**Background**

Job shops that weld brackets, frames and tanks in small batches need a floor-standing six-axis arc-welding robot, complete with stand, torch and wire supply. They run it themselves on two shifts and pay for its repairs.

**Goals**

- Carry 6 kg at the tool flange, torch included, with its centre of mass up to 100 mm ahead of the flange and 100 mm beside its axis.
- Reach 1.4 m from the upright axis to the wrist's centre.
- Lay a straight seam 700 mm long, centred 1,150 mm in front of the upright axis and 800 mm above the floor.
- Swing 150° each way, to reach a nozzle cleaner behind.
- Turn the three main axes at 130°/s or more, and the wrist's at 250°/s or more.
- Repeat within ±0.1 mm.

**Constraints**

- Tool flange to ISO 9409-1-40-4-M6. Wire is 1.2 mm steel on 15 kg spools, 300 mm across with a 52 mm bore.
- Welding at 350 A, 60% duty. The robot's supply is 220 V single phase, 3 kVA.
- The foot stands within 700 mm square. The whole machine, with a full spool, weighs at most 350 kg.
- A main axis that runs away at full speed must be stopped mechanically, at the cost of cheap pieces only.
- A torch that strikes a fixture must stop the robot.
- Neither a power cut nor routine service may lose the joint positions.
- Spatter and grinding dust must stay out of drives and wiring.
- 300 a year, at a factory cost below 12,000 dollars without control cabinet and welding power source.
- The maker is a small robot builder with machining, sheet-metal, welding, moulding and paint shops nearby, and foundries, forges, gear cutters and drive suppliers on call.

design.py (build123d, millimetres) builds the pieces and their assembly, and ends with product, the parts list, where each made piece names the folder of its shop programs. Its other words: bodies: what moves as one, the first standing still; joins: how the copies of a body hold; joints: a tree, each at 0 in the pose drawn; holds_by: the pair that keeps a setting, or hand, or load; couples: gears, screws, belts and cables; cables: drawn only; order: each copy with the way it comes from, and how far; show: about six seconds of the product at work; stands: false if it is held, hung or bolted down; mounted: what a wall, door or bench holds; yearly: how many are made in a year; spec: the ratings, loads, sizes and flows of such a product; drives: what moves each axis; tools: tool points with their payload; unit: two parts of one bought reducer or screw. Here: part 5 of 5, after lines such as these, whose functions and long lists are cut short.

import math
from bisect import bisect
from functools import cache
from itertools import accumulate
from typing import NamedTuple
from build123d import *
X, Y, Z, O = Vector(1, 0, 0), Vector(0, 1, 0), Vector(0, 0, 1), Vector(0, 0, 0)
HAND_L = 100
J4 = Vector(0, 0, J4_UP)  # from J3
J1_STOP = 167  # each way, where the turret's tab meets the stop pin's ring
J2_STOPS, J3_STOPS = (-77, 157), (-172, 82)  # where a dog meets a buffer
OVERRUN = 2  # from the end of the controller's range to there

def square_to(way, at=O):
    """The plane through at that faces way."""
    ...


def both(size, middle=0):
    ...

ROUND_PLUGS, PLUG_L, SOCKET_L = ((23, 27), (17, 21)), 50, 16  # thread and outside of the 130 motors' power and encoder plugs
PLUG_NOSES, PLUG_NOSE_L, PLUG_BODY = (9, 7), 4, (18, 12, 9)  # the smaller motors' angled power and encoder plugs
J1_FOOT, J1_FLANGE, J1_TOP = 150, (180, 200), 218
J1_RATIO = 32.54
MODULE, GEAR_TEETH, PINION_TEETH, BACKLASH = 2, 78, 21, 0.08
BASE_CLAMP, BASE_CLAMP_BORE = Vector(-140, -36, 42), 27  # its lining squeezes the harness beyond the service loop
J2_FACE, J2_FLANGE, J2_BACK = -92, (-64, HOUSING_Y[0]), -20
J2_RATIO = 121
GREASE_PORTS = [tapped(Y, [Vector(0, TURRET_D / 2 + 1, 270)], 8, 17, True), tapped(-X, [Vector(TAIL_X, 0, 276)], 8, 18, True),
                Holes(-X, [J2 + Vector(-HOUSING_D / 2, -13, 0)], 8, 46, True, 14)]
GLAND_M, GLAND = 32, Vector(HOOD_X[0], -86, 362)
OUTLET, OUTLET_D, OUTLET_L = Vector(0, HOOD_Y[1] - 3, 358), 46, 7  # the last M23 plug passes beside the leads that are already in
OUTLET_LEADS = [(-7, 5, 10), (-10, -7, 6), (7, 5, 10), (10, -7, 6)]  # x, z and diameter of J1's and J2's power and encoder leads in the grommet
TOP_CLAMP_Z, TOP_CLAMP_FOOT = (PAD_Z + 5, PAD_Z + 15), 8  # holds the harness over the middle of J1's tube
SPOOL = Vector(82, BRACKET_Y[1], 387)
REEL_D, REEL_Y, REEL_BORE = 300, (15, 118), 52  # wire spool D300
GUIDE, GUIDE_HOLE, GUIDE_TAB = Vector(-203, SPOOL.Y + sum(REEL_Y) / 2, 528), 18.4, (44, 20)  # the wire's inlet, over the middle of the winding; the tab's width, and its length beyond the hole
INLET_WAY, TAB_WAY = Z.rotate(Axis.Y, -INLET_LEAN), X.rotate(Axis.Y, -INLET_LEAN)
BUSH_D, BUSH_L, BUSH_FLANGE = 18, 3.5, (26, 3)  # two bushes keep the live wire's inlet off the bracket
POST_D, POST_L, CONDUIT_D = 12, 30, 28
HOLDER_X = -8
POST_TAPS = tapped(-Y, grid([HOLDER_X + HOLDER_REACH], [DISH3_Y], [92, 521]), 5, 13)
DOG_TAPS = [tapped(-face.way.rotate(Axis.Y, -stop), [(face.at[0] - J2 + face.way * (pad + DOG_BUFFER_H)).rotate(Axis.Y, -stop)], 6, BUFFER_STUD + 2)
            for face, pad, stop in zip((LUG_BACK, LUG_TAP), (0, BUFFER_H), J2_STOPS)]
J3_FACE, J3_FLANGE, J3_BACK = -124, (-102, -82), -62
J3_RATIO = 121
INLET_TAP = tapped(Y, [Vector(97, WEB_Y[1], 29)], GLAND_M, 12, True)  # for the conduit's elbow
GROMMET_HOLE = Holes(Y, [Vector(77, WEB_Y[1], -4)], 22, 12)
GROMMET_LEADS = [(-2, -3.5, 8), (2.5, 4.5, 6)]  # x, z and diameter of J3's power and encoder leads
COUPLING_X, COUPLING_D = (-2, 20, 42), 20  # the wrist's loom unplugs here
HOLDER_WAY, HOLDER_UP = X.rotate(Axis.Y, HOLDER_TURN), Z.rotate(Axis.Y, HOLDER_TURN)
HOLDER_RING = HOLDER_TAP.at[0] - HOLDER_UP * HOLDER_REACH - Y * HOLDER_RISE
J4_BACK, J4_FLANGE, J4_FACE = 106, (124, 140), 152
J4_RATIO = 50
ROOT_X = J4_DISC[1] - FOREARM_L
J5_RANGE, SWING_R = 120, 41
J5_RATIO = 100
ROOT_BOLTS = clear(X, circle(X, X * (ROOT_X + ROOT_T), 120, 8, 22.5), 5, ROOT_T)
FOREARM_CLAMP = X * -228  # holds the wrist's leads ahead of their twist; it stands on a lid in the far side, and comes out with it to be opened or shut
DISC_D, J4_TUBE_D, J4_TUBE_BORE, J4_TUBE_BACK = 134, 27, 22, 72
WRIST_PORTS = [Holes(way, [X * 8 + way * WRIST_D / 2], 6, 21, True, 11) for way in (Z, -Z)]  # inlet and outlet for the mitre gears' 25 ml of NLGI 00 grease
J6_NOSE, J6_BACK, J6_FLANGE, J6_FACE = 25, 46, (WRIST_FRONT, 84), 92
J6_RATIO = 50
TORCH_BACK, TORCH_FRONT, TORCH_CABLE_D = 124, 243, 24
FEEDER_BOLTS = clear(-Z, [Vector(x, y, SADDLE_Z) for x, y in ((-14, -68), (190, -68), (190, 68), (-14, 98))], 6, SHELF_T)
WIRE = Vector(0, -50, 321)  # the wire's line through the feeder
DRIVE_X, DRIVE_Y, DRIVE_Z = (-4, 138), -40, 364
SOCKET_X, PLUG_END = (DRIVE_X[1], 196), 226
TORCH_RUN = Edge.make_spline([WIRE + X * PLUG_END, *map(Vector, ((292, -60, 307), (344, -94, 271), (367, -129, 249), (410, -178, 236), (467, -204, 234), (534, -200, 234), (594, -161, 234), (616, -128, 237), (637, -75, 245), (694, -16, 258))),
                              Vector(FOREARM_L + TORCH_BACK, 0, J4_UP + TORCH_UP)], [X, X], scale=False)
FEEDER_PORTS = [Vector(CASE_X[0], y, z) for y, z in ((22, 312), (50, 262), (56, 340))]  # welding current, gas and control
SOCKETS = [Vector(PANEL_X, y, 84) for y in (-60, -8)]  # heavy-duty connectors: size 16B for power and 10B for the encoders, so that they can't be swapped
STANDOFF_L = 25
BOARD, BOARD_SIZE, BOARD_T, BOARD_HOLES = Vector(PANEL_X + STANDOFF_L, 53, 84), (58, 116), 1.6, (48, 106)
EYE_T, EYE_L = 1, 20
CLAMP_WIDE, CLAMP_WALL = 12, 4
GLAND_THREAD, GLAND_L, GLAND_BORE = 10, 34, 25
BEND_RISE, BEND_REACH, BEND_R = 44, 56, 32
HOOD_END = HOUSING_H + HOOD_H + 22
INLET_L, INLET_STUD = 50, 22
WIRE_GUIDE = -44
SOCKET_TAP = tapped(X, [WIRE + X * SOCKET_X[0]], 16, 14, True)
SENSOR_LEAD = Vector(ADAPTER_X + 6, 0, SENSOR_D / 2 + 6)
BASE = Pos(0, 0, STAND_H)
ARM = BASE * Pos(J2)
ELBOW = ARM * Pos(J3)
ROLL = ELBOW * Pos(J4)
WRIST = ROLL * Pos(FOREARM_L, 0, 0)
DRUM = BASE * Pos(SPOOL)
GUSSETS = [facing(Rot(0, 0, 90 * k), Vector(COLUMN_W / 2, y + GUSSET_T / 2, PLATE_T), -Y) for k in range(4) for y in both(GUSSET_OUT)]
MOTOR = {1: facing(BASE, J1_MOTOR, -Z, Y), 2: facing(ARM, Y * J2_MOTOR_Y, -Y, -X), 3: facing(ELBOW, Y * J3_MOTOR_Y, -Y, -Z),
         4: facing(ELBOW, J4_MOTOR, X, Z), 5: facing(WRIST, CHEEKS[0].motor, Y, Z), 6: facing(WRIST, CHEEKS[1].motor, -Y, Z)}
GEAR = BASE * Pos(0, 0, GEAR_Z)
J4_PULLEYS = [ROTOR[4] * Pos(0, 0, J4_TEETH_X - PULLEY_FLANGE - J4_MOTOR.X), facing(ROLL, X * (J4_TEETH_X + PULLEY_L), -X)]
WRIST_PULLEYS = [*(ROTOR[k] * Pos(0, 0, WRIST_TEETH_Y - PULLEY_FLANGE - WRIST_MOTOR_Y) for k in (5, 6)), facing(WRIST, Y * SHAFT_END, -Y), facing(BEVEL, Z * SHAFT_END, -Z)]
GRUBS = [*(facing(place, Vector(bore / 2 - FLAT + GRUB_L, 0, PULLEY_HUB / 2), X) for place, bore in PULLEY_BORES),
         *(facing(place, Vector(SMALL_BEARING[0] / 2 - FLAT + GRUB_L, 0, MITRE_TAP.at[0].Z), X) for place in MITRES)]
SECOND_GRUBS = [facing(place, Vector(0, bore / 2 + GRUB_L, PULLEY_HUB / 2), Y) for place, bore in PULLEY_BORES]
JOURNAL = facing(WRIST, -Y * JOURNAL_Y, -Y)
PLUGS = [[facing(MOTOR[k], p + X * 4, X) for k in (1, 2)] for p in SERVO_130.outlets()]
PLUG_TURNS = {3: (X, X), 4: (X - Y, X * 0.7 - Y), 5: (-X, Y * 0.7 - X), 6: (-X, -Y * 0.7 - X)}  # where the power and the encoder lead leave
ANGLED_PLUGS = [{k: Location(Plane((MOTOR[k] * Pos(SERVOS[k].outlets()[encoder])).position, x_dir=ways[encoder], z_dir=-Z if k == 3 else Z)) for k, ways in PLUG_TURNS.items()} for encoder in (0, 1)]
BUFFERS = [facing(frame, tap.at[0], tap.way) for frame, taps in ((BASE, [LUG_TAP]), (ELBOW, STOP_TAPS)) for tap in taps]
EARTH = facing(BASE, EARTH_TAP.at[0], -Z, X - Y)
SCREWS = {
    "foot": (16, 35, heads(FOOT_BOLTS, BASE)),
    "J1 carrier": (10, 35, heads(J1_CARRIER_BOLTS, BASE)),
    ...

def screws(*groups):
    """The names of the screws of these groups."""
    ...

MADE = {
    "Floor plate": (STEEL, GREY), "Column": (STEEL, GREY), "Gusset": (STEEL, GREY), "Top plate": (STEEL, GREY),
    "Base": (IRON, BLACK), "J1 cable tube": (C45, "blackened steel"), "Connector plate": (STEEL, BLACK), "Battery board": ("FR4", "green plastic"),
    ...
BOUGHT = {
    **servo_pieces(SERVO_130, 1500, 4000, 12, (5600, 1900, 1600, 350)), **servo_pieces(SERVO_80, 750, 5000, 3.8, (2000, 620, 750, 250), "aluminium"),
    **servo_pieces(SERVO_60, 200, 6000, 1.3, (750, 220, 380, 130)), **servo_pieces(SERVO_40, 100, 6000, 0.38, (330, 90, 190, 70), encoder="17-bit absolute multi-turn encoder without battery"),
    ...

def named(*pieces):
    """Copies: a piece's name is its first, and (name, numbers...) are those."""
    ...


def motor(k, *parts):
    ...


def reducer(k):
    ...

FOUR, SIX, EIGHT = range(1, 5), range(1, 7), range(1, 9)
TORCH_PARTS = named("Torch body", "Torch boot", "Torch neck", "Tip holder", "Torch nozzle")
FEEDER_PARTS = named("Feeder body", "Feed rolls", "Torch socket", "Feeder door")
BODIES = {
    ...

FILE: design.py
    "J5 input": named("J5 reducer input", ("Wrist pulley", 3), ("Set screw", 5, 13)),
    "wrist": named("Wrist body", "J5 reducer output", "Trunnion", "Wrist bearing inner", ("Shaft bearing outer", 1, 2), "Shaft seal", ("Wrist plug", 1, 2), "J6 reducer case",
                   "J6 reducer ring", "O-ring 35", "Trunnion O-ring", ("Dowel 5", 1, 2), ("Bonded washer", *SIX)) + screws("J5 output", "trunnion", "J6 case"),
    "bevel shaft": named("Bevel shaft", ("Shaft bearing inner", 1, 2), ("Mitre gear", 2), ("Wrist pulley", 4), ("Set screw", 6, 8, 14)),
    "J6 input": named("J6 reducer input", "Mitre shim", "Mitre gear", ("Set screw", 7)),
    "flange": named("J6 reducer output", "Tool flange", "Flange dowel", "Sensor adapter", "Shock sensor", "Stay dowel", "Torch stay", ("Saddle dowel", 1, 2, 3), "Torch saddle", "Torch cap")
    + TORCH_PARTS + screws("tool flange", "adapter", "sensor", "stay", "saddle", "torch cap"),
}
# Each dowel (m6) is driven into the piece named here while an anvil can back that piece, and the other piece slides over it.
DOWEL_SEATS = {"Foot dowel-1": "Top plate-1", "Foot dowel-2": "Top plate-1", "Dowel 8-1": "J1 reducer output-1", "Dowel 10-1": "J2 reducer output-1", "Dowel 8-2": "J3 reducer output-1",
               "Dowel 5-1": "Wrist body-1", "Dowel 5-2": "Wrist body-1", "Dowel 4-1": "J4 flange-1", "Dowel 4-2": "J4 flange-1", "Flange dowel-1": "Sensor adapter-1", "Saddle dowel-1": "Torch stay-1", "Saddle dowel-2": "Torch stay-1", "Saddle dowel-3": "Torch saddle-1"}


def spot(frame, point=O):
    return [round(v, 3) for v in (frame * Pos(point)).position]


def heading(frame, way=Z):
    return [round(v, 4) for v in ((frame * Pos(way)).position - frame.position).normalized()]


def hinge(name, on, moves, frame, way, travel=None):
    return {"name": name, "type": "hinge", "on": on, "moves": moves, "at": spot(frame), "axis": list(way), **({"range": travel} if travel else {})}


def put(names, way=None, travel=0):
    return {"put": names, **({"from": list(way), "travel": travel} if travel else {})}


def drive_in(*groups):
    """The step that drives the screws of these groups."""
    d, length, places = SCREWS[groups[0]]
    return put(screws(*groups), heading(places[0]), length + 5)


def from_the_sides(names, holes, travel):
    """The steps for screws or washers that are brought to their holes from the left and from the right."""
    return [{"put": [name for name, p in zip(names, holes.at) if p.Y * side > 0], "path": [list(holes.way * travel), [0, side * 80, 0]]} for side in (1, -1)]


def aside(name, way, travel, *steps):
    """A group that is built on the bench, and the step that brings it."""
    return [{"group": name, "steps": list(steps)}, put([f"@{name}"], way, travel)]


def lock(k):
    """The steps that drive the set screws of a mitre gear or a pulley."""
    return [put(named(("Set screw", n)), heading((GRUBS + SECOND_GRUBS)[n - 1]), 12) for n in (k, k + len(GRUBS)) if n <= len(GRUBS + SECOND_GRUBS)]


def buffers(*numbers):
    return [put(named(("Stud buffer", k)), heading(BUFFERS[k - 1]), 20) for k in numbers]


def plug_in(k, *away):
    """The steps that plug in motor k; away is how the plugs are brought over their sockets."""
    lift = list((-Z if k == 3 else Z) * (PLUG_NOSE_L + 0.5))
    return [{"put": named((f"Angled {lead} plug", k - 2)), "path": [lift, *map(list, away)]} for lead in ("power", "encoder")]


def whole(k):
    return motor(k, "Stator", "Rotor", "Brake", "Encoder")


def belt_motor(k, plate, pulley, grub, way, travel):
    shaft = heading(MOTOR[k])
    return aside(f"J{k} motor", way, travel, put(whole(k)), put(named(plate), shaft, 40), drive_in(f"J{k} motor"), put(named(pulley), shaft, 40), *lock(grub))


ORDER = [
    put(named("Floor plate")), put(named("Column"), Z, 50), put(named(("Gusset", *range(1, len(GUSSETS) + 1))), Z, 50), put(named("Top plate"), Z, 50), put(named(("Foot dowel", 1, 2)), Z, 20),
    *aside("waist", Z, 60,
           put(named("Turret")), put(named("Seal sleeve"), -Z, 50), put(named("Tube seal"), Z, 30),
           *aside("J1 reducer", -Z, 130, put(reducer(1)), put(named("O-ring 158", "O-ring 73"), -Z, 20), put(named("Dowel 8"), -Z, 20), put(named("J1 gear"), Z, 50), drive_in("J1 gear"),
                  put(named("J1 gear bearing inner", "J1 gear bearing outer"), Z, 20)), drive_in("J1 case"),
           *aside("base", -Z, 120, put(named("Base")), put(named("J1 seal"), Z, 30), put(named("Drain plug"), X, 20),
                  put(named("Stop pin"), Z, 110), put(named("Stop pin screw"), -X, 70), put(named("Stop ring"), Z, 40),
                  put(named(("Deck plug", *FOUR)), -Z, 20)), drive_in("J1 carrier"),
           put(named("O-ring 50"), -Z, 20), put(named("J1 cable tube"), -Z, 330), drive_in("J1 tube"), put(named("Tube bush"), -Z, 30), put(named(("Tube bush", 2)), Z, 30),
           *(put(named(piece), -Z, 20) for piece in ("Earth lug", "Earth washer", "Earth lock washer")), drive_in("earth"),
           {"put": named("Base clamp"), "path": [[0, 0, 16], [-120, 0, 0]]}, drive_in("base clamp"), put(named("Top clamp"), Z, 20), drive_in("top clamp")),
    drive_in("foot"),

    *aside("J1 motor", Z, 250, put(whole(1)), put(named("O-ring 118"), -Z, 70), put(named("J1 pinion"), -Z, 60), put(named("Pinion washer"), -Z, 20), drive_in("J1 pinion")), drive_in("J1 motor"),
    *aside("J2 reducer", -Y, 100, put(reducer(2)), put(named("Dowel 10"), -Y, 20)), drive_in("J2 case"),
    *aside("J2 motor", Y, 180, put(whole(2)), put(named(("O-ring 118", 2)), -Y, 70)), drive_in("J2 motor"), drive_in("J2 input"),
    put(named("Motor plug", "Encoder plug"), Y, 30), put(named(("Motor plug", 2), ("Encoder plug", 2)), -X, 30),
    *(put(named(("Grease plug M8", k + 1)), port.way, 20) for k, port in enumerate(GREASE_PORTS)), *buffers(1),
    put(named("Cover gasket"), Z, 250), put(named("Harness cover"), Z, 250), drive_in("harness cover"), put(named("Conduit gland"), -X, 20), put(named("Cover grommet"), Y, 20),
    put(named(("O-ring 50", 2)), -Y, 20), *aside("lower arm", -Y, 80, put(named("Lower arm")), *(put(named(("Dog buffer", k + 1)), tap.way, 20) for k, tap in enumerate(DOG_TAPS))),
    put(named(("Hub washer M14", *SIX)), -Y, 60), drive_in("J2 hub"), *buffers(2, 3),
    *aside("elbow", Y, 60,
           put(named("Elbow")), put(reducer(3), -Y, 80), drive_in("J3 case"), put(named(("O-ring 50", 3), ("Dowel 8", 2)), -Y, 20),
           *aside("J3 motor", Y, 180, put(whole(3)), put(named(("O-ring 73", 2)), -Y, 50)), drive_in("J3 motor"), drive_in("J3 input"), put(named("Grease plug M6"), -X, 20),
           *aside("J4 reducer", X, 90, put(reducer(4)), put(named("J4 reducer pulley"), -X, 30), *lock(2)), drive_in("J4 case"),
           {"put": named("J4 belt"), "in_place": "threaded"}, *belt_motor(4, "J4 motor plate", "J4 motor pulley", 1, -X, 110), drive_in("J4 plate"),
           put(named("Elbow grommet", "Conduit elbow", "Blanking plug"), Y, 20), *plug_in(3), *plug_in(4, -X * 60),
           {"put": named("Elbow clamp"), "path": [[0, 0, -10], [-6, 0, 0], [0, 0, -18], [-80, 0, 0]]}, drive_in("elbow clamp"), put(named("Coupling plug", "Coupling socket"), -X, 60),
           *aside("J4 flange", X, 100, put(named("J4 flange")), put(named("Dowel 4"), -X, 20), put(named(("Dowel 4", 2)), X, 20), put(named("J4 cable tube"), X, 110)), drive_in("J4 flange")),
    put(named(("Hub washer M10", *SIX)), -Y, 50), drive_in("J3 hub"), put(named(("Grease plug M10", 1, 2)), -Y, 90),
    *aside("forearm", X, 40,
           put(named("Forearm")),
           *aside("wrist body", X, 110, put(named("Wrist body")), put(named(("Dowel 5", 1, 2)), Y, 20), *(put(named(("Wrist plug", k + 1)), port.way, 15) for k, port in enumerate(WRIST_PORTS))),
           *aside("J5 reducer", Y, 50, put(reducer(5)), put(named("O-ring 35"), -Y, 20)), drive_in("J5 case"), put(named(("Bonded washer", *SIX)), -Y, 90), drive_in("J5 output"),
           *aside("J6 reducer", X, 80, put(reducer(6)), put(named("Mitre shim"), -X, 30), put(named("Mitre gear"), -X, 30), *lock(7)), drive_in("J6 case"),
           *aside("trunnion", -Y, 70, put(named("Trunnion")), put(named("Trunnion O-ring"), Y, 20), put(named("Shaft seal"), Y, 20), put(named("Shaft bearing inner", "Shaft bearing outer"), Y, 20), put(named(("Shaft bearing inner", 2), ("Shaft bearing outer", 2)), -Y, 20),
                  put(named("Bevel shaft"), -Y, 60), put(named(("Mitre gear", 2)), Y, 30), *lock(8)), drive_in("trunnion"),
           *aside("bearing housing", -Y, 50, put(named("Bearing housing")), put(named("Wrist bearing inner", "Wrist bearing outer"), Y, 20), put(named("Wrist seal"), Y, 20)), drive_in("bearing housing"),
           *belt_motor(5, "Wrist motor plate", "Wrist pulley", 3, Y, 130), drive_in("J5 plate"), *belt_motor(6, ("Wrist motor plate", 2), ("Wrist pulley", 2), 4, -Y, 130), drive_in("J6 plate"),
           *plug_in(5, -Y * 60), *plug_in(6, Y * 60),
           put(named("J5 belt"), Y, 30), put(named(("Wrist pulley", 3)), Y, 30), *lock(5), put(named("J6 belt"), -Y, 30), put(named(("Wrist pulley", 4)), -Y, 30), *lock(6),
           put(named("Tool flange"), X, 20), drive_in("tool flange")),
    *from_the_sides(named(("Forearm washer", *EIGHT)), ROOT_BOLTS, 5), *from_the_sides(screws("forearm"), ROOT_BOLTS, 40),
    *aside("loom lid", Y, 70, put(named("Loom lid")), put(named("Forearm clamp"), -Y, 20), drive_in("forearm clamp")), drive_in("loom lid"), put(named(("Forearm plug", 1, 2)), Z, 20),
    put(named("Forearm cover"), Y, 30), drive_in("J5 cover"), put(named(("Forearm cover", 2)), -Y, 30), drive_in("J6 cover"), put(named("Elbow cover"), -X, 80), drive_in("elbow cover"),
    put(named(("Oval plate", 1, 2, 3)), -Y, 20), drive_in("arm plates", "elbow plate"),
    put(named(("Holder post", 1, 2)), -Y, 90), put(named(("Conduit holder", 1, 2, 3)), -Y, 60), drive_in("arm holders", "elbow holder"),
    put(named("Panel gasket"), -X, 20),
    *aside("connector plate", -X, 50, put(named("Connector plate")), put(named(("Standoff", *FOUR)), -X, 15), put(named("Battery board"), X, 20), drive_in("board"),
           put(named("Power housing", "Power hood", "Connector housing", "Connector hood"), -X, 30), drive_in("connectors")), drive_in("connector plate"),
    put(named("Lid gasket"), -X, 20), put(named("Battery lid"), -X, 20), drive_in("battery lid"),
    *aside("spool bracket", Y, 200, put(named("Spool bracket")), put(named("Spool cover"), Y, 20), put(named("Spool spindle", "Spool hub"), Y, 80), drive_in("spool hub"),
           put(named("Inlet bush"), INLET_WAY, 15), put(named(("Inlet bush", 2)), -INLET_WAY, 15), put(named("Wire inlet"), INLET_WAY, 30), put(named("Inlet nut"), -INLET_WAY, 15)), drive_in("spool bracket"),
    put(named("Wire spool"), Y, 130), put(named("Spool nut"), Y, 20), put(named("Spool lid"), Y, 90),
    put(named("Feeder plate"), Z, 20), drive_in("feeder plate"), *aside("feeder", Z, 20, put(FEEDER_PARTS), put(named(("Insulator", *FOUR)), -Z, 15)),
    *from_the_sides(screws("feeder"), FEEDER_BOLTS, 25), put(named("Gas outlet", "Air outlet"), X, 20), drive_in("gas valve"), put(named("Torch plug", "Plug boot"), X, 20),
    *aside("sensor adapter", X, 20, put(named("Sensor adapter")), put(named("Flange dowel"), -X, 20)), drive_in("adapter"), put(named("Shock sensor"), X, 20), drive_in("sensor"),
    put(named("Stay dowel"), X, 20), put(named("Torch stay"), X, 20), drive_in("stay"), put(named(("Saddle dowel", 1, 2)), Z, 20), put(named("Torch saddle"), Z, 20), drive_in("saddle"),
    put(named(("Saddle dowel", 3)), Z, 20), put(TORCH_PARTS, Z, 40), put(named("Torch cap"), Z, 40), drive_in("torch cap"),
]


# ================================================================ cables
def leg(body, frame, *points):
    """Points of a route on one body: (x, y, z) or a Vector, or (point, direction) where that is given."""
    return [(body, Vector(spot(frame, Vector(p))), way) for p, way in (q if isinstance(q, tuple) and len(q) == 2 else (q, None) for q in points)]


def bow(start, way, end, count):
    """The points, with their directions, of an arc that leaves start along way."""
    arc = Edge.make_tangent_arc(start, way, end)
    return [(arc @ (k / count), arc % (k / count)) for k in range(count + 1)]


def aimed(route):
    """The route with a direction at every point."""
    runs = [b[1] - a[1] for a, b in zip(route, route[1:])]
    ways = [runs[0], *(a / a.length ** 2 + b / b.length ** 2 for a, b in zip(runs, runs[1:])), runs[-1]]
    return [(body, p, (way or free).normalized()) for (body, p, way), free in zip(route, ways)]


def strand(route, radius, turn):
    """One wire of a loom: it keeps its place beside the middle line through every bend."""
    route, points = aimed(route), []
    last = route[0][2]
    side = square_to(last).x_dir.rotate(Axis(O, last), turn)
    for body, p, way in route:
        side, last = side - (last + way) * side.dot(way) / (1 + last.dot(way)), way
        points.append((body, p + side * radius, way))
    return points


def cable(d, finish, route):
    return {"d": d, "finish": finish, "through": [[body, [round(v, 2) for v in p], [round(v, 4) for v in way]] for body, p, way in aimed(route)]}


def lead_end(k, body, encoder):
    """Where a lead enters its plug on motor k."""
    place, at, way = (PLUGS[encoder][k - 1], Z * PLUG_L, -Z) if k < 3 else (ANGLED_PLUGS[encoder][k], Vector(PLUG_BODY[0] - PLUG_BODY[1] / 2, 0, PLUG_BODY[2] / 2), -X)
    return leg(body, place, (at, Vector(heading(place, way))))


def from_socket(encoder, pin, beside_middle):
    """From the insert round the service loop; pin is a lead's place (y, z) in the insert, and beside_middle its place in the clamp."""
    turn = math.degrees(math.atan2(-beside_middle.Z, beside_middle.Y))
    loop = [(body, p, -way) for body, p, way in strand(SERVICE_LOOP, beside_middle.length, turn)[:0:-1]]
    return leg("base", BASE, (SOCKETS[encoder] + Vector(14, *pin), X)) + loop


def harness_lead(d, encoder, pin, route):
    """route begins in the base's clamp."""
    return cable(d, LEAD_FINISH[encoder], from_socket(encoder, pin, route[0][1] - TRUNK[0][1]) + route)


def through_grommet(at, length, lead):
    return [(at + Vector(lead[0], y, lead[1]), Y) for y in (-length, 2)]


# Between the base's clamp and the turret's the leads lie loose for 0.4 m, and between the elbow's and the forearm's for 0.34 m;
# they are robot leads, made for 540 degrees of twist a metre.
TRUNK = (leg("base", BASE, *((BASE_CLAMP + X * s, X) for s in both(CLAMP_WIDE / 2)), *bow(Vector(-44, 0, BASE_CLAMP.Z), X, Z * (BASE_CLAMP.Z + 44), 2))
         + leg("turret", BASE, (Z * (TOP_CLAMP_Z[1] - 2), Z)))
ARM_PACK = [(5.1, 180), (5.5, 96), (9.5, 134), (11.2, 163), (11.2, -163), (9.5, -134), (5.5, -96), (1.6, 0)]  # radius and turn of the arm's eight leads, as the two clamps press them together
# Before the base's clamp they run once round a long service loop, which lets the connector plate come back 100 mm to be wired.
LOOP_X, LOOP_R, LOOP_Z = -92, 44, 96
SERVICE_LOOP = leg("base", BASE, *bow(BASE_CLAMP - X * CLAMP_WIDE / 2, -X, BASE_CLAMP + Vector(-CLAMP_WIDE / 2, 2 * LOOP_R, 0), 4),
                   *bow(Vector(LOOP_X, LOOP_R, 58), X, Vector(LOOP_X, -LOOP_R, LOOP_Z), 4), ((-130, -LOOP_R, LOOP_Z), -X))  # from the clamp back toward the plate
BEND_TOP = INLET_TAP.at[0] + Y * BEND_RISE
CONDUIT = (leg("turret", BASE, (GLAND - X * 18, -X), (GLAND - X * (GLAND_L + 2), -X), (-126, -97, 334), (-146, -128, 280), (-114, -168, 239), (-38, -196, 231), (38, -196, 251), (112, -208, 306), (137, -224, 376))
           + leg("lower arm", ARM, (-18, -218, 20), ((HOLDER_X, -206, POST_TAPS.at[0].Z), Z), (-2, -195, 170), ((0, -197, 300), Z), (-3, -189, 445), ((HOLDER_X, -206, POST_TAPS.at[1].Z), Vector(0, -0.08, 1)), (-9, -211, 549), (-16, -219, 598))
           + leg("elbow", ELBOW, (-17, -209, 44), (6, -166, 95), (55, -110, 101), (91, -87, 81), (HOLDER_RING, HOLDER_WAY), (216, -44, 35), (224, 39, 29), (BEND_TOP + X * (BEND_REACH + 2), -X), (BEND_TOP + X * (BEND_REACH - 16), -X)))
INLET = INLET_TAP.at[0]
UP_THE_ARM = (strand(TRUNK, 5, 180) + leg("turret", BASE, *bow(Vector(0, -5, TOP_CLAMP_Z[1] - 2), Z, Vector(6, -35, GLAND.Z), 2)[1:], *bow(Vector(9, -55, GLAND.Z), -Y, GLAND + X * GLAND_THREAD, 2)) + CONDUIT[1:-1]
              + leg("elbow", ELBOW, *bow(BEND_TOP + X * BEND_R, -X, BEND_TOP - Y * BEND_R, 2), (INLET - Y * 14, -Y)))
TO_THE_COUPLING = leg("elbow", ELBOW, ((82, -36, 62), Z), (60, -34, 90), (20, -12, 93), *bow(Vector(-22, 0, 90), -X, Vector(-22, 0, 135), 4), (J4 + X * COUPLING_X[0], X))
THROUGH_J4 = leg("elbow", ROLL, (X * COUPLING_X[2], X), (X * (J4_TUBE_BACK - 8), X)) + leg("forearm", WRIST, (X * (ROOT_X + 10), X), (FOREARM_CLAMP + X * CLAMP_WIDE / 2, X))
LEAD_FINISH = "orange rubber", "green rubber"


def shoulder_lead(k, encoder, pin, turn, *points):
    """turn is its place in the bundle."""
    trunk, lead = strand(TRUNK, 11 if encoder else 9, turn), OUTLET_LEADS[2 * k - 2 + encoder]
    top, out = trunk[-1][1] - BASE.position, OUTLET + Vector(lead[0], 0, lead[1])
    bend = bow(top, Z, Vector(out.X, top.Y + out.Z - top.Z, out.Z), 2)[1:]
    route = trunk + leg("turret", BASE, *bend, through_grommet(OUTLET, OUTLET_L, lead)[1], *points) + lead_end(k, "turret", encoder)
    return harness_lead(lead[2], encoder, pin, route)


def arm_lead(encoder, pin, slot, tail):
    """J3's power lead lies in the middle, and the other seven round it."""
    route = strand(TRUNK, *ARM_PACK[slot]) + strand(UP_THE_ARM, 7 * bool(slot), 360 * slot / 7)[len(TRUNK):]
    return harness_lead(6 if encoder else 5.6 if slot else 8, encoder, pin, route + tail)


def wrist_leads(k, encoder, pin, slot, turn, *points):
    """From the base to the elbow's coupling, and from there to the motor."""
    loom = strand(THROUGH_J4, 4.1, turn) + leg("forearm", WRIST, *points) + lead_end(k, "forearm", encoder)
    return [arm_lead(encoder, pin, slot, strand(TO_THE_COUPLING, 4.3, turn)), cable(6 if encoder else 5.6, LEAD_FINISH[encoder], loom)]


def cabinet_cable(d, socket, *points):
    return cable(d, "black rubber", leg("base", BASE, (socket - X * HOOD_END, -X), *points))


def feeder_line(d, port, *points):
    return cable(d, "black rubber", leg("elbow", ELBOW, (port - X * 16, -X), *points) + BUNDLE[:1])


BUNDLE = (leg("lower arm", BASE, ((-88, -14, 900), -Z), (-66, -58, 700)) + leg("turret", BASE, (-36, -122, 529), (6, -184, 414), (42, -246, 255))
          + leg("base", BASE, (33, -275, 89), (2, -295, -107), (-29, -320, -281), (-46, -350, -440), (-130, -420, -610), (-330, -500, -638)))
INLET_MOUTH, INLET_TOP = (GUIDE + INLET_WAY * (BUSH_FLANGE[1] + s) for s in (-INLET_STUD, INLET_L))
PAY_OFF = Z.rotate(Axis.Y, -37)  # the way in which the wire leaves a full spool
TORCH_BODIES = ["elbow"] * 8 + ["flange"] * 4  # what the torch's cable moves with, at even steps along it

# Supply: the cabinet takes 220 V single phase, 3 kVA. Its six servo amplifiers, its 24 V 5 A brake supply and its two-channel stop circuit
# (which cuts the amplifiers, drops the brakes and ends the arc) are left out; each amplifier trips when its motor is overloaded.
# Two cables come from it to the base's connectors, whose contacts bear 10 A each.
# Earth comes in on the power connector's frame. From there a 2.5 mm2 green-yellow lead goes to a screw of its own in the base, and a core of each motor's lead to that motor's frame.
# Power connector, orange leads, each U V W PE and a brake pair:
#   J1, J2   amplifiers 1 and 2, 220 V, 6 A and 18 A peak on doubled contacts; brake 24 V 0.8 A; 4 x 1.5 + 2 x 0.5 mm2, 10 across, to M23 plugs
#   J3       amplifier 3, 3 A and 9 A peak; brake 24 V 0.5 A; 4 x 0.75 + 2 x 0.25 mm2, 8 across
#   J4       amplifier 4, 1.6 A and 4.8 A peak; brake 24 V 0.3 A; 6 x 0.34 mm2, 5.6 across
#   J5, J6   amplifiers 5 and 6, 1 A and 3 A peak; brakes 24 V 0.25 A; 6 x 0.34 mm2, to the elbow's coupling and on through J4's tube
# Each lead ends in a keyed plug that fits only its kind of socket. The harness goes in ready-made, from the base: its plugs pass J1's tube and the tapped holes one by one,
# and conduit, fittings, clamps, bushes and grommets are slit or in halves and close round it. The wrist's loom goes in from the elbow, and comes out there for a new J4 belt:
# a bight of it is drawn out of the forearm's window for the lid's clamp to close round, and its power plugs are reached through the two holes in the top.
# Encoder connector, green leads 6 across, three screened pairs each: 5 V 0.15 A and serial data from the axis's amplifier, and for J1 to J4 3.6 V 30 uA from the battery board.
# Welding set, in the black sleeve: 350 A at 60% duty on 70 mm2 (good for 355 A without a break), shielding gas, and a control line with 24 V 4 A for the feeder's motor and gas valve.
#   The wire is live back to its spool, at 70 V with no arc: hub, inlet bushes, the feeder's insulators and the torch's body keep it off the robot. The return lead goes to the work.
# Shock sensor: a 24 V normally closed contact in the stop circuit, on its own lead.
CABLES = [
    cabinet_cable(15, SOCKETS[0], (-404, -61, 39), (-384, -70, -71), (-333, -90, -184), (-300, -150, -369), (-300, -260, -560), (-400, -420, -652)),
    cabinet_cable(12, SOCKETS[1], (-402, -14, 28), (-380, -44, -80), (-340, -66, -200), (-312, -126, -380), (-316, -236, -566), (-420, -400, -654)),
    cable(4, "red rubber", leg("base", BASE, (BOARD + Vector(-12, -4, 40), -Y), (BOARD + Vector(-12, -22, 40), -Y), (BOARD + Vector(2, -36, 40), X),
                               *bow(BOARD + Vector(10, -36, 40), X, SOCKETS[1] + Vector(STANDOFF_L + 10, 0, 27), 2), (SOCKETS[1] + Vector(14, 0, 27), -X))),
    shoulder_lead(1, 0, (10, 26), 33, (-14, 112, 380), (-58, 176, 408)),
    shoulder_lead(1, 1, (-8, 22), 79, (-30, 110, 362), (-70, 186, 428)),
    shoulder_lead(2, 0, (10, -26), -33, (2, 96, 380)),
    shoulder_lead(2, 1, (-8, -22), -79, (8, 116, 360), (4, 170, 396)),
    arm_lead(0, (10, -4), 0, leg("elbow", ELBOW, *bow(Vector(101, -6, 34), -Y, Vector(75, -6, -8), 4), *through_grommet(GROMMET_HOLE.at[0], 8, GROMMET_LEADS[0]), ((26, 76, -52.5), -X)) + lead_end(3, "elbow", 0)),
    arm_lead(1, (-8, -12), 6, leg("elbow", ELBOW, *bow(Vector(108, -16, 31), -Y, Vector(82, -16, -1), 4), *through_grommet(GROMMET_HOLE.at[0], 8, GROMMET_LEADS[1]), (79, 66, -1), (64, 104, -34)) + lead_end(3, "elbow", 1)),
    arm_lead(0, (8, 10), 2, leg("elbow", ELBOW, ((84, -12, 62), Z), (62, -22, 102), (46, -26, 132), (28, -2, 152)) + lead_end(4, "elbow", 0)),
    arm_lead(1, (-8, 10), 1, leg("elbow", ELBOW, ((77, -16, 60), Z), (50, -24, 104), (34, -28, 134), (10, -2, 151)) + lead_end(4, "elbow", 1)),
    *wrist_leads(5, 0, (-2, 14), 3, 135, (-190, -14, 16), ((-150, -21.5, 24.5), X)),
    *wrist_leads(5, 1, (-8, 2), 7, 225, (-190, -20, 8), ((-146, -28, 24.5), X)),
    *wrist_leads(6, 0, (-2, -6), 4, 45),
    *wrist_leads(6, 1, (-8, -5), 5, 315, (-184, 20, 12)),
    cable(CONDUIT_D, "#8a929c plastic", CONDUIT),
    cable(CONDUIT_D + 10, "#8a929c fabric", aimed(CONDUIT)[-11:-6]),  # a sleeve against chafing
    cable(3.5, "#9ab82e plastic", leg("base", BASE, (SOCKETS[0] + Vector(14, 0, 36), X), (-160, -70, 104), (-90, -70, 56), (-20, -88, 44), (22, -92, 80), (8, -74, 120)) + leg("base", EARTH, (Vector(EYE_L, 0, 2.5), Y - X))),  # with slack, like the others
    cable(42, "black fabric", BUNDLE),
    feeder_line(18, FEEDER_PORTS[0], (-170, 22, 302), (-247, 22, 262), (-282, 20, 205), (-284, 12, 120), (-262, -8, -20)),
    feeder_line(11, FEEDER_PORTS[1], (-170, 50, 232), (-228, 45, 190), (-256, 35, 135), (-248, 6, 0)),
    feeder_line(11, FEEDER_PORTS[2], (-170, 30, 334), (-262, 10, 280), (-302, 4, 190), (-282, -10, 0)),
    cable(1.2, "copper", leg("turret", DRUM, (PAY_OFF.cross(Y) * (REEL_D / 2 - 9.4) + Y * (GUIDE.Y - SPOOL.Y), PAY_OFF)) + leg("turret", BASE, (INLET_MOUTH + INLET_WAY * 8, INLET_WAY), (INLET_TOP, INLET_WAY))),
    cable(1.2, "copper", leg("elbow", ELBOW, (WIRE + X * (DRIVE_X[0] + 12), X), (WIRE + X * (SOCKET_X[0] - SOCKET_TAP.depth), X))),
    # the wire's conduit is 1.78 m long, bends at R 110 or more, and its ends are never more than 1.38 m apart
    cable(15, "black rubber", leg("turret", BASE, (INLET_TOP, INLET_WAY), (-312, 274, 626), (-560, 334, 655), (-662, 261, 639), (-681, 157, 632), (-642, 66, 677))
          + leg("lower arm", BASE, (-560, 30, 764), (-460, 20, 878), (-345, 10, 1034), (-250, -2, 1144)) + leg("elbow", ELBOW, (-274, -44, 207), (-172, -48, 294), (WIRE + X * WIRE_GUIDE, X))),
    cable(TORCH_CABLE_D, "black rubber", [point for k, body in enumerate(TORCH_BODIES) for u in [k / (len(TORCH_BODIES) - 1)] for point in leg(body, ELBOW, (TORCH_RUN @ u, TORCH_RUN % u))]),
    cable(6, "black rubber", leg("flange", WRIST, (SENSOR_LEAD, -X), (89, -20, 35), (66, -45, 29), (26, -42, 62), (-15, -32, 122), (-66, -20, 156))
          + leg("elbow", ELBOW, (449, -30, 318), (324, -55, 350), (214, -70, 366), (121, -66, 390), (-2, -30, 402), (-129, -24, 352), (-216, -40, 262))
          + leg("lower arm", BASE, (-88, -134, 1100), (-27, -150, 1000), (17, -200, 751)) + leg("base", BASE, (90, -266, 520), (154, -296, 388), (214, -310, 100), (234, -310, -81), (194, -330, -296), (60, -390, -470), (-120, -480, -656))),
]

# A straight seam 800 long, 1,150 ahead of J1 and 800 above the floor, with the points above its ends.
SEAM = [(-24, 28, 19, 33, 20, -53), (-13, 23, 27, 24, 14, -35), (0, 21, 29, 0, 12, 0), (13, 23, 27, -24, 14, 35), (24, 28, 19, -33, 20, 53)]
ABOVE = [(-24, 19, 12, 19, 35, -38), (24, 19, 12, -19, 35, 38)]
CLEANER = [(-145, -20, 0, 100, 10, -40), (-145, 10, 20, 0, 55, 0)]  # the nozzle is turned over and dipped behind the robot
AXES = [f"J{k}" for k in range(1, 7)]
pose = lambda angles: dict(zip(AXES, angles))

product = {
    "name": "Six-axis MIG welding robot",
    "yearly": 300,
    "pieces": {**{name: {"folder": name.lower().replace(" ", "_"), "material": material, "finish": finish} for name, (material, finish) in MADE.items()}, **BOUGHT},
    "bodies": BODIES,
    "joins": [
        ["Column-1", "Floor plate-1", "weld"], ["Column-1", "Top plate-1", "weld"], *([f"Gusset-{k + 1}", other, "weld"] for k in range(len(GUSSETS)) for other in ("Column-1", "Floor plate-1")),
        ["J1 seal-1", "Base-1", "press"], ["Seal sleeve-1", "Turret-1", "press"], ["Tube seal-1", "Turret-1", "press"], ["Cover grommet-1", "Harness cover-1", "press"], ["Elbow grommet-1", "Elbow-1", "press"],
        *([f"Standoff-{k}", "Connector plate-1", "press"] for k in FOUR), ["J4 cable tube-1", "J4 flange-1", "snap"],
        ["Wrist bearing inner-1", "Trunnion-1", "press"], *([f"Shaft bearing outer-{k}", "Trunnion-1", "press"] for k in (1, 2)),
        ["Feed rolls-1", "Feeder body-1", "press"],  # only their axles are fast: the feeder's motor turns the rolls
        ["Feeder door-1", "Feeder body-1", "press"],
        ["J1 gear bearing inner-1", "J1 reducer input-1", "press"], ["Wrist seal-1", "Bearing housing-1", "press"], ["Shaft seal-1", "Trunnion-1", "press"],
        *([f"Tube bush-{k}", "J1 cable tube-1", "press"] for k in (1, 2)), ["Blanking plug-1", "Elbow-1", "press"], *([f"Forearm plug-{k}", "Forearm-1", "press"] for k in (1, 2)), ["Stop ring-1", "Stop pin-1", "press"],
        *([f"Angled {lead} plug-{k - 2}", *motor(k, part), "snap"] for k in PLUG_TURNS for lead, part in (("power", "Brake"), ("encoder", "Encoder"))),
        *([pin, seat, "press"] for pin, seat in DOWEL_SEATS.items()),
        ["Spool lid-1", "Spool cover-1", "snap"], ["Torch body-1", "Torch cap-1", "clamp"],
    ],
    # The ranges are the controller's, for the bare arm; in use the torch and its cable narrow them (J5 from 60 up to 90 down, J4 and J6 together to 180 each way).
    # A stop stands 2 degrees beyond each end of J1, J2 and J3. Stretched, with 6 kg, at full speed and with no help from a brake, J1 and J2 each bring it about 260 J, rotor and weight included.
    # J1: the tab's side meets the round pin square on. The pin bears the drive's peak (8 kN) unharmed; a crash bends it 22 degrees at 690 N m, with 28 kN at most and 165 MPa in the tab.
    # J2: a dog's buffer gives 19 mm at 32 kN, with 175 MPa in the lug and under 100 in the dog. Pin, ring and buffers are changed after a crash.
    # J3's buffers bear the drive's peak torque with the forearm's weight, 6 kN.
    "joints": [
        hinge("J1", "base", "turret", BASE * Pos(0, 0, J1_FLANGE[1]), Z, list(both(J1_STOP - OVERRUN))),
        hinge("J2", "turret", "lower arm", ARM * Pos(0, J2_FLANGE[0], 0), Y, [J2_STOPS[0] + OVERRUN, J2_STOPS[1] - OVERRUN]),
        hinge("J3", "lower arm", "elbow", ELBOW * Pos(0, J3_FLANGE[0], 0), Y, [J3_STOPS[0] + OVERRUN, J3_STOPS[1] - OVERRUN]),
        hinge("J4", "elbow", "forearm", ROLL * Pos(J4_FLANGE[1], 0, 0), X, [-180, 180]),
        hinge("J5", "forearm", "wrist", WRIST, Y, [-J5_RANGE, J5_RANGE]),
        hinge("J6", "wrist", "flange", WRIST * Pos(J6_FLANGE[1], 0, 0), X, [-360, 360]),
        hinge("J1 gear", "turret", "J1 gear", GEAR, Z), hinge("J1 rotor", "turret", "J1 rotor", MOTOR[1], Z),
        hinge("J2 rotor", "turret", "J2 rotor", MOTOR[2], Y), hinge("J3 rotor", "elbow", "J3 rotor", MOTOR[3], Y),
        hinge("J4 input", "elbow", "J4 input", J4_PULLEYS[1], X), hinge("J4 rotor", "elbow", "J4 rotor", MOTOR[4], X),
        hinge("J5 input", "forearm", "J5 input", WRIST_PULLEYS[2], Y), hinge("J5 rotor", "forearm", "J5 rotor", MOTOR[5], Y),
        hinge("J6 input", "wrist", "J6 input", WRIST * Pos(J6_BACK, 0, 0), X), hinge("bevel shaft", "wrist", "bevel shaft", JOURNAL, Y), hinge("J6 rotor", "forearm", "J6 rotor", MOTOR[6], Y),
        {**hinge("spool", "turret", "spool", DRUM * Pos(0, sum(REEL_Y) / 2, 0), Y), "holds_by": named("Spool hub", "Spool spindle")},
    ],
    "couples": [
        *({"follows": follows, "drive": f"J{k}", "ratio": ratio, "between": named(f"J{k} reducer input", f"J{k} reducer output"), "unit": True} for k, follows, ratio in (
            (1, "J1 gear", -J1_RATIO), (2, "J2 rotor", J2_RATIO), (3, "J3 rotor", -J3_RATIO), (4, "J4 input", -J4_RATIO), (5, "J5 input", -J5_RATIO), (6, "J6 input", -J6_RATIO))),
        {"follows": "J1 rotor", "drive": "J1 gear", "ratio": -GEAR_TEETH / PINION_TEETH, "between": named("J1 pinion", "J1 gear")},
        {"follows": "J4 rotor", "drive": "J4 input", "between": named("J4 motor pulley", "J4 reducer pulley"), "belt": "J4 belt-1"},
        {"follows": "J5 rotor", "drive": "J5 input", "between": named(("Wrist pulley", 1, 3)), "belt": "J5 belt-1"},
        {"follows": "bevel shaft", "drive": "J6 input", "ratio": 1, "between": named(("Mitre gear", 2, 1))},
        {"follows": "J6 rotor", "drive": "bevel shaft", "between": named(("Wrist pulley", 2, 4)), "belt": "J6 belt-1"},  # it also turns once for each turn of J5
    ],
    # Each rating is the lesser of the reducer's and of the motor's through it (80% efficient in J1 to J3, 70% in the wrist). At these speeds the motors run at 3,020 to 5,000 rpm.
    # The torch and its holder count toward the 6 kg. At full stretch J2 then holds 380 N m, and reaching full speed in 0.3 s from there takes about 740; a welding cycle works nearer in.
    "drives": [{"joint": f"J{k}", "by": motor(k, "Stator", "Rotor"), "rated": rated, "peak": peak, "speed": speed, "brake": True, **({"with": "J5"} if k == 6 else {})}
               for k, rated, peak, speed in ((1, 460, 1225, 150), (2, 412, 1029, 150), (3, 167, 412, 175), (4, 44, 127, 300), (5, 22, 66, 300), (6, 7, 23, 500))],
    "tools": [{"on": "Tool flange-1", "at": spot(WRIST, X * HAND_L), "payload_kg": 6}],
    "cables": CABLES,
    "order": ORDER,
    "show": [
        {"move": pose(ABOVE[0]), "seconds": 0.8},
        {"move": pose(SEAM[0]), "seconds": 0.5},
        *({"move": {**pose(angles), "spool": 90 * k}, "seconds": 0.6, "steady": True} for k, angles in enumerate(SEAM[1:], 1)),
        {"move": pose(ABOVE[1]), "seconds": 0.4},
        {"move": pose(CLEANER[0]), "seconds": 1.6},
        {"move": pose(CLEANER[1]), "seconds": 0.8},
        {"move": pose([0] * 6), "seconds": 1.4},
    ],
    "stands": False,
    "mounted": ["Floor plate-1"],
    "spec": {"grams": 308000, "volts": 220, "watts": 3000,
             "loads": [{"on": "Tool flange-1", "newtons": 180}, {"on": "Feeder plate-1", "newtons": 300}]},  # 6 kg and 10 kg at 3 g
}
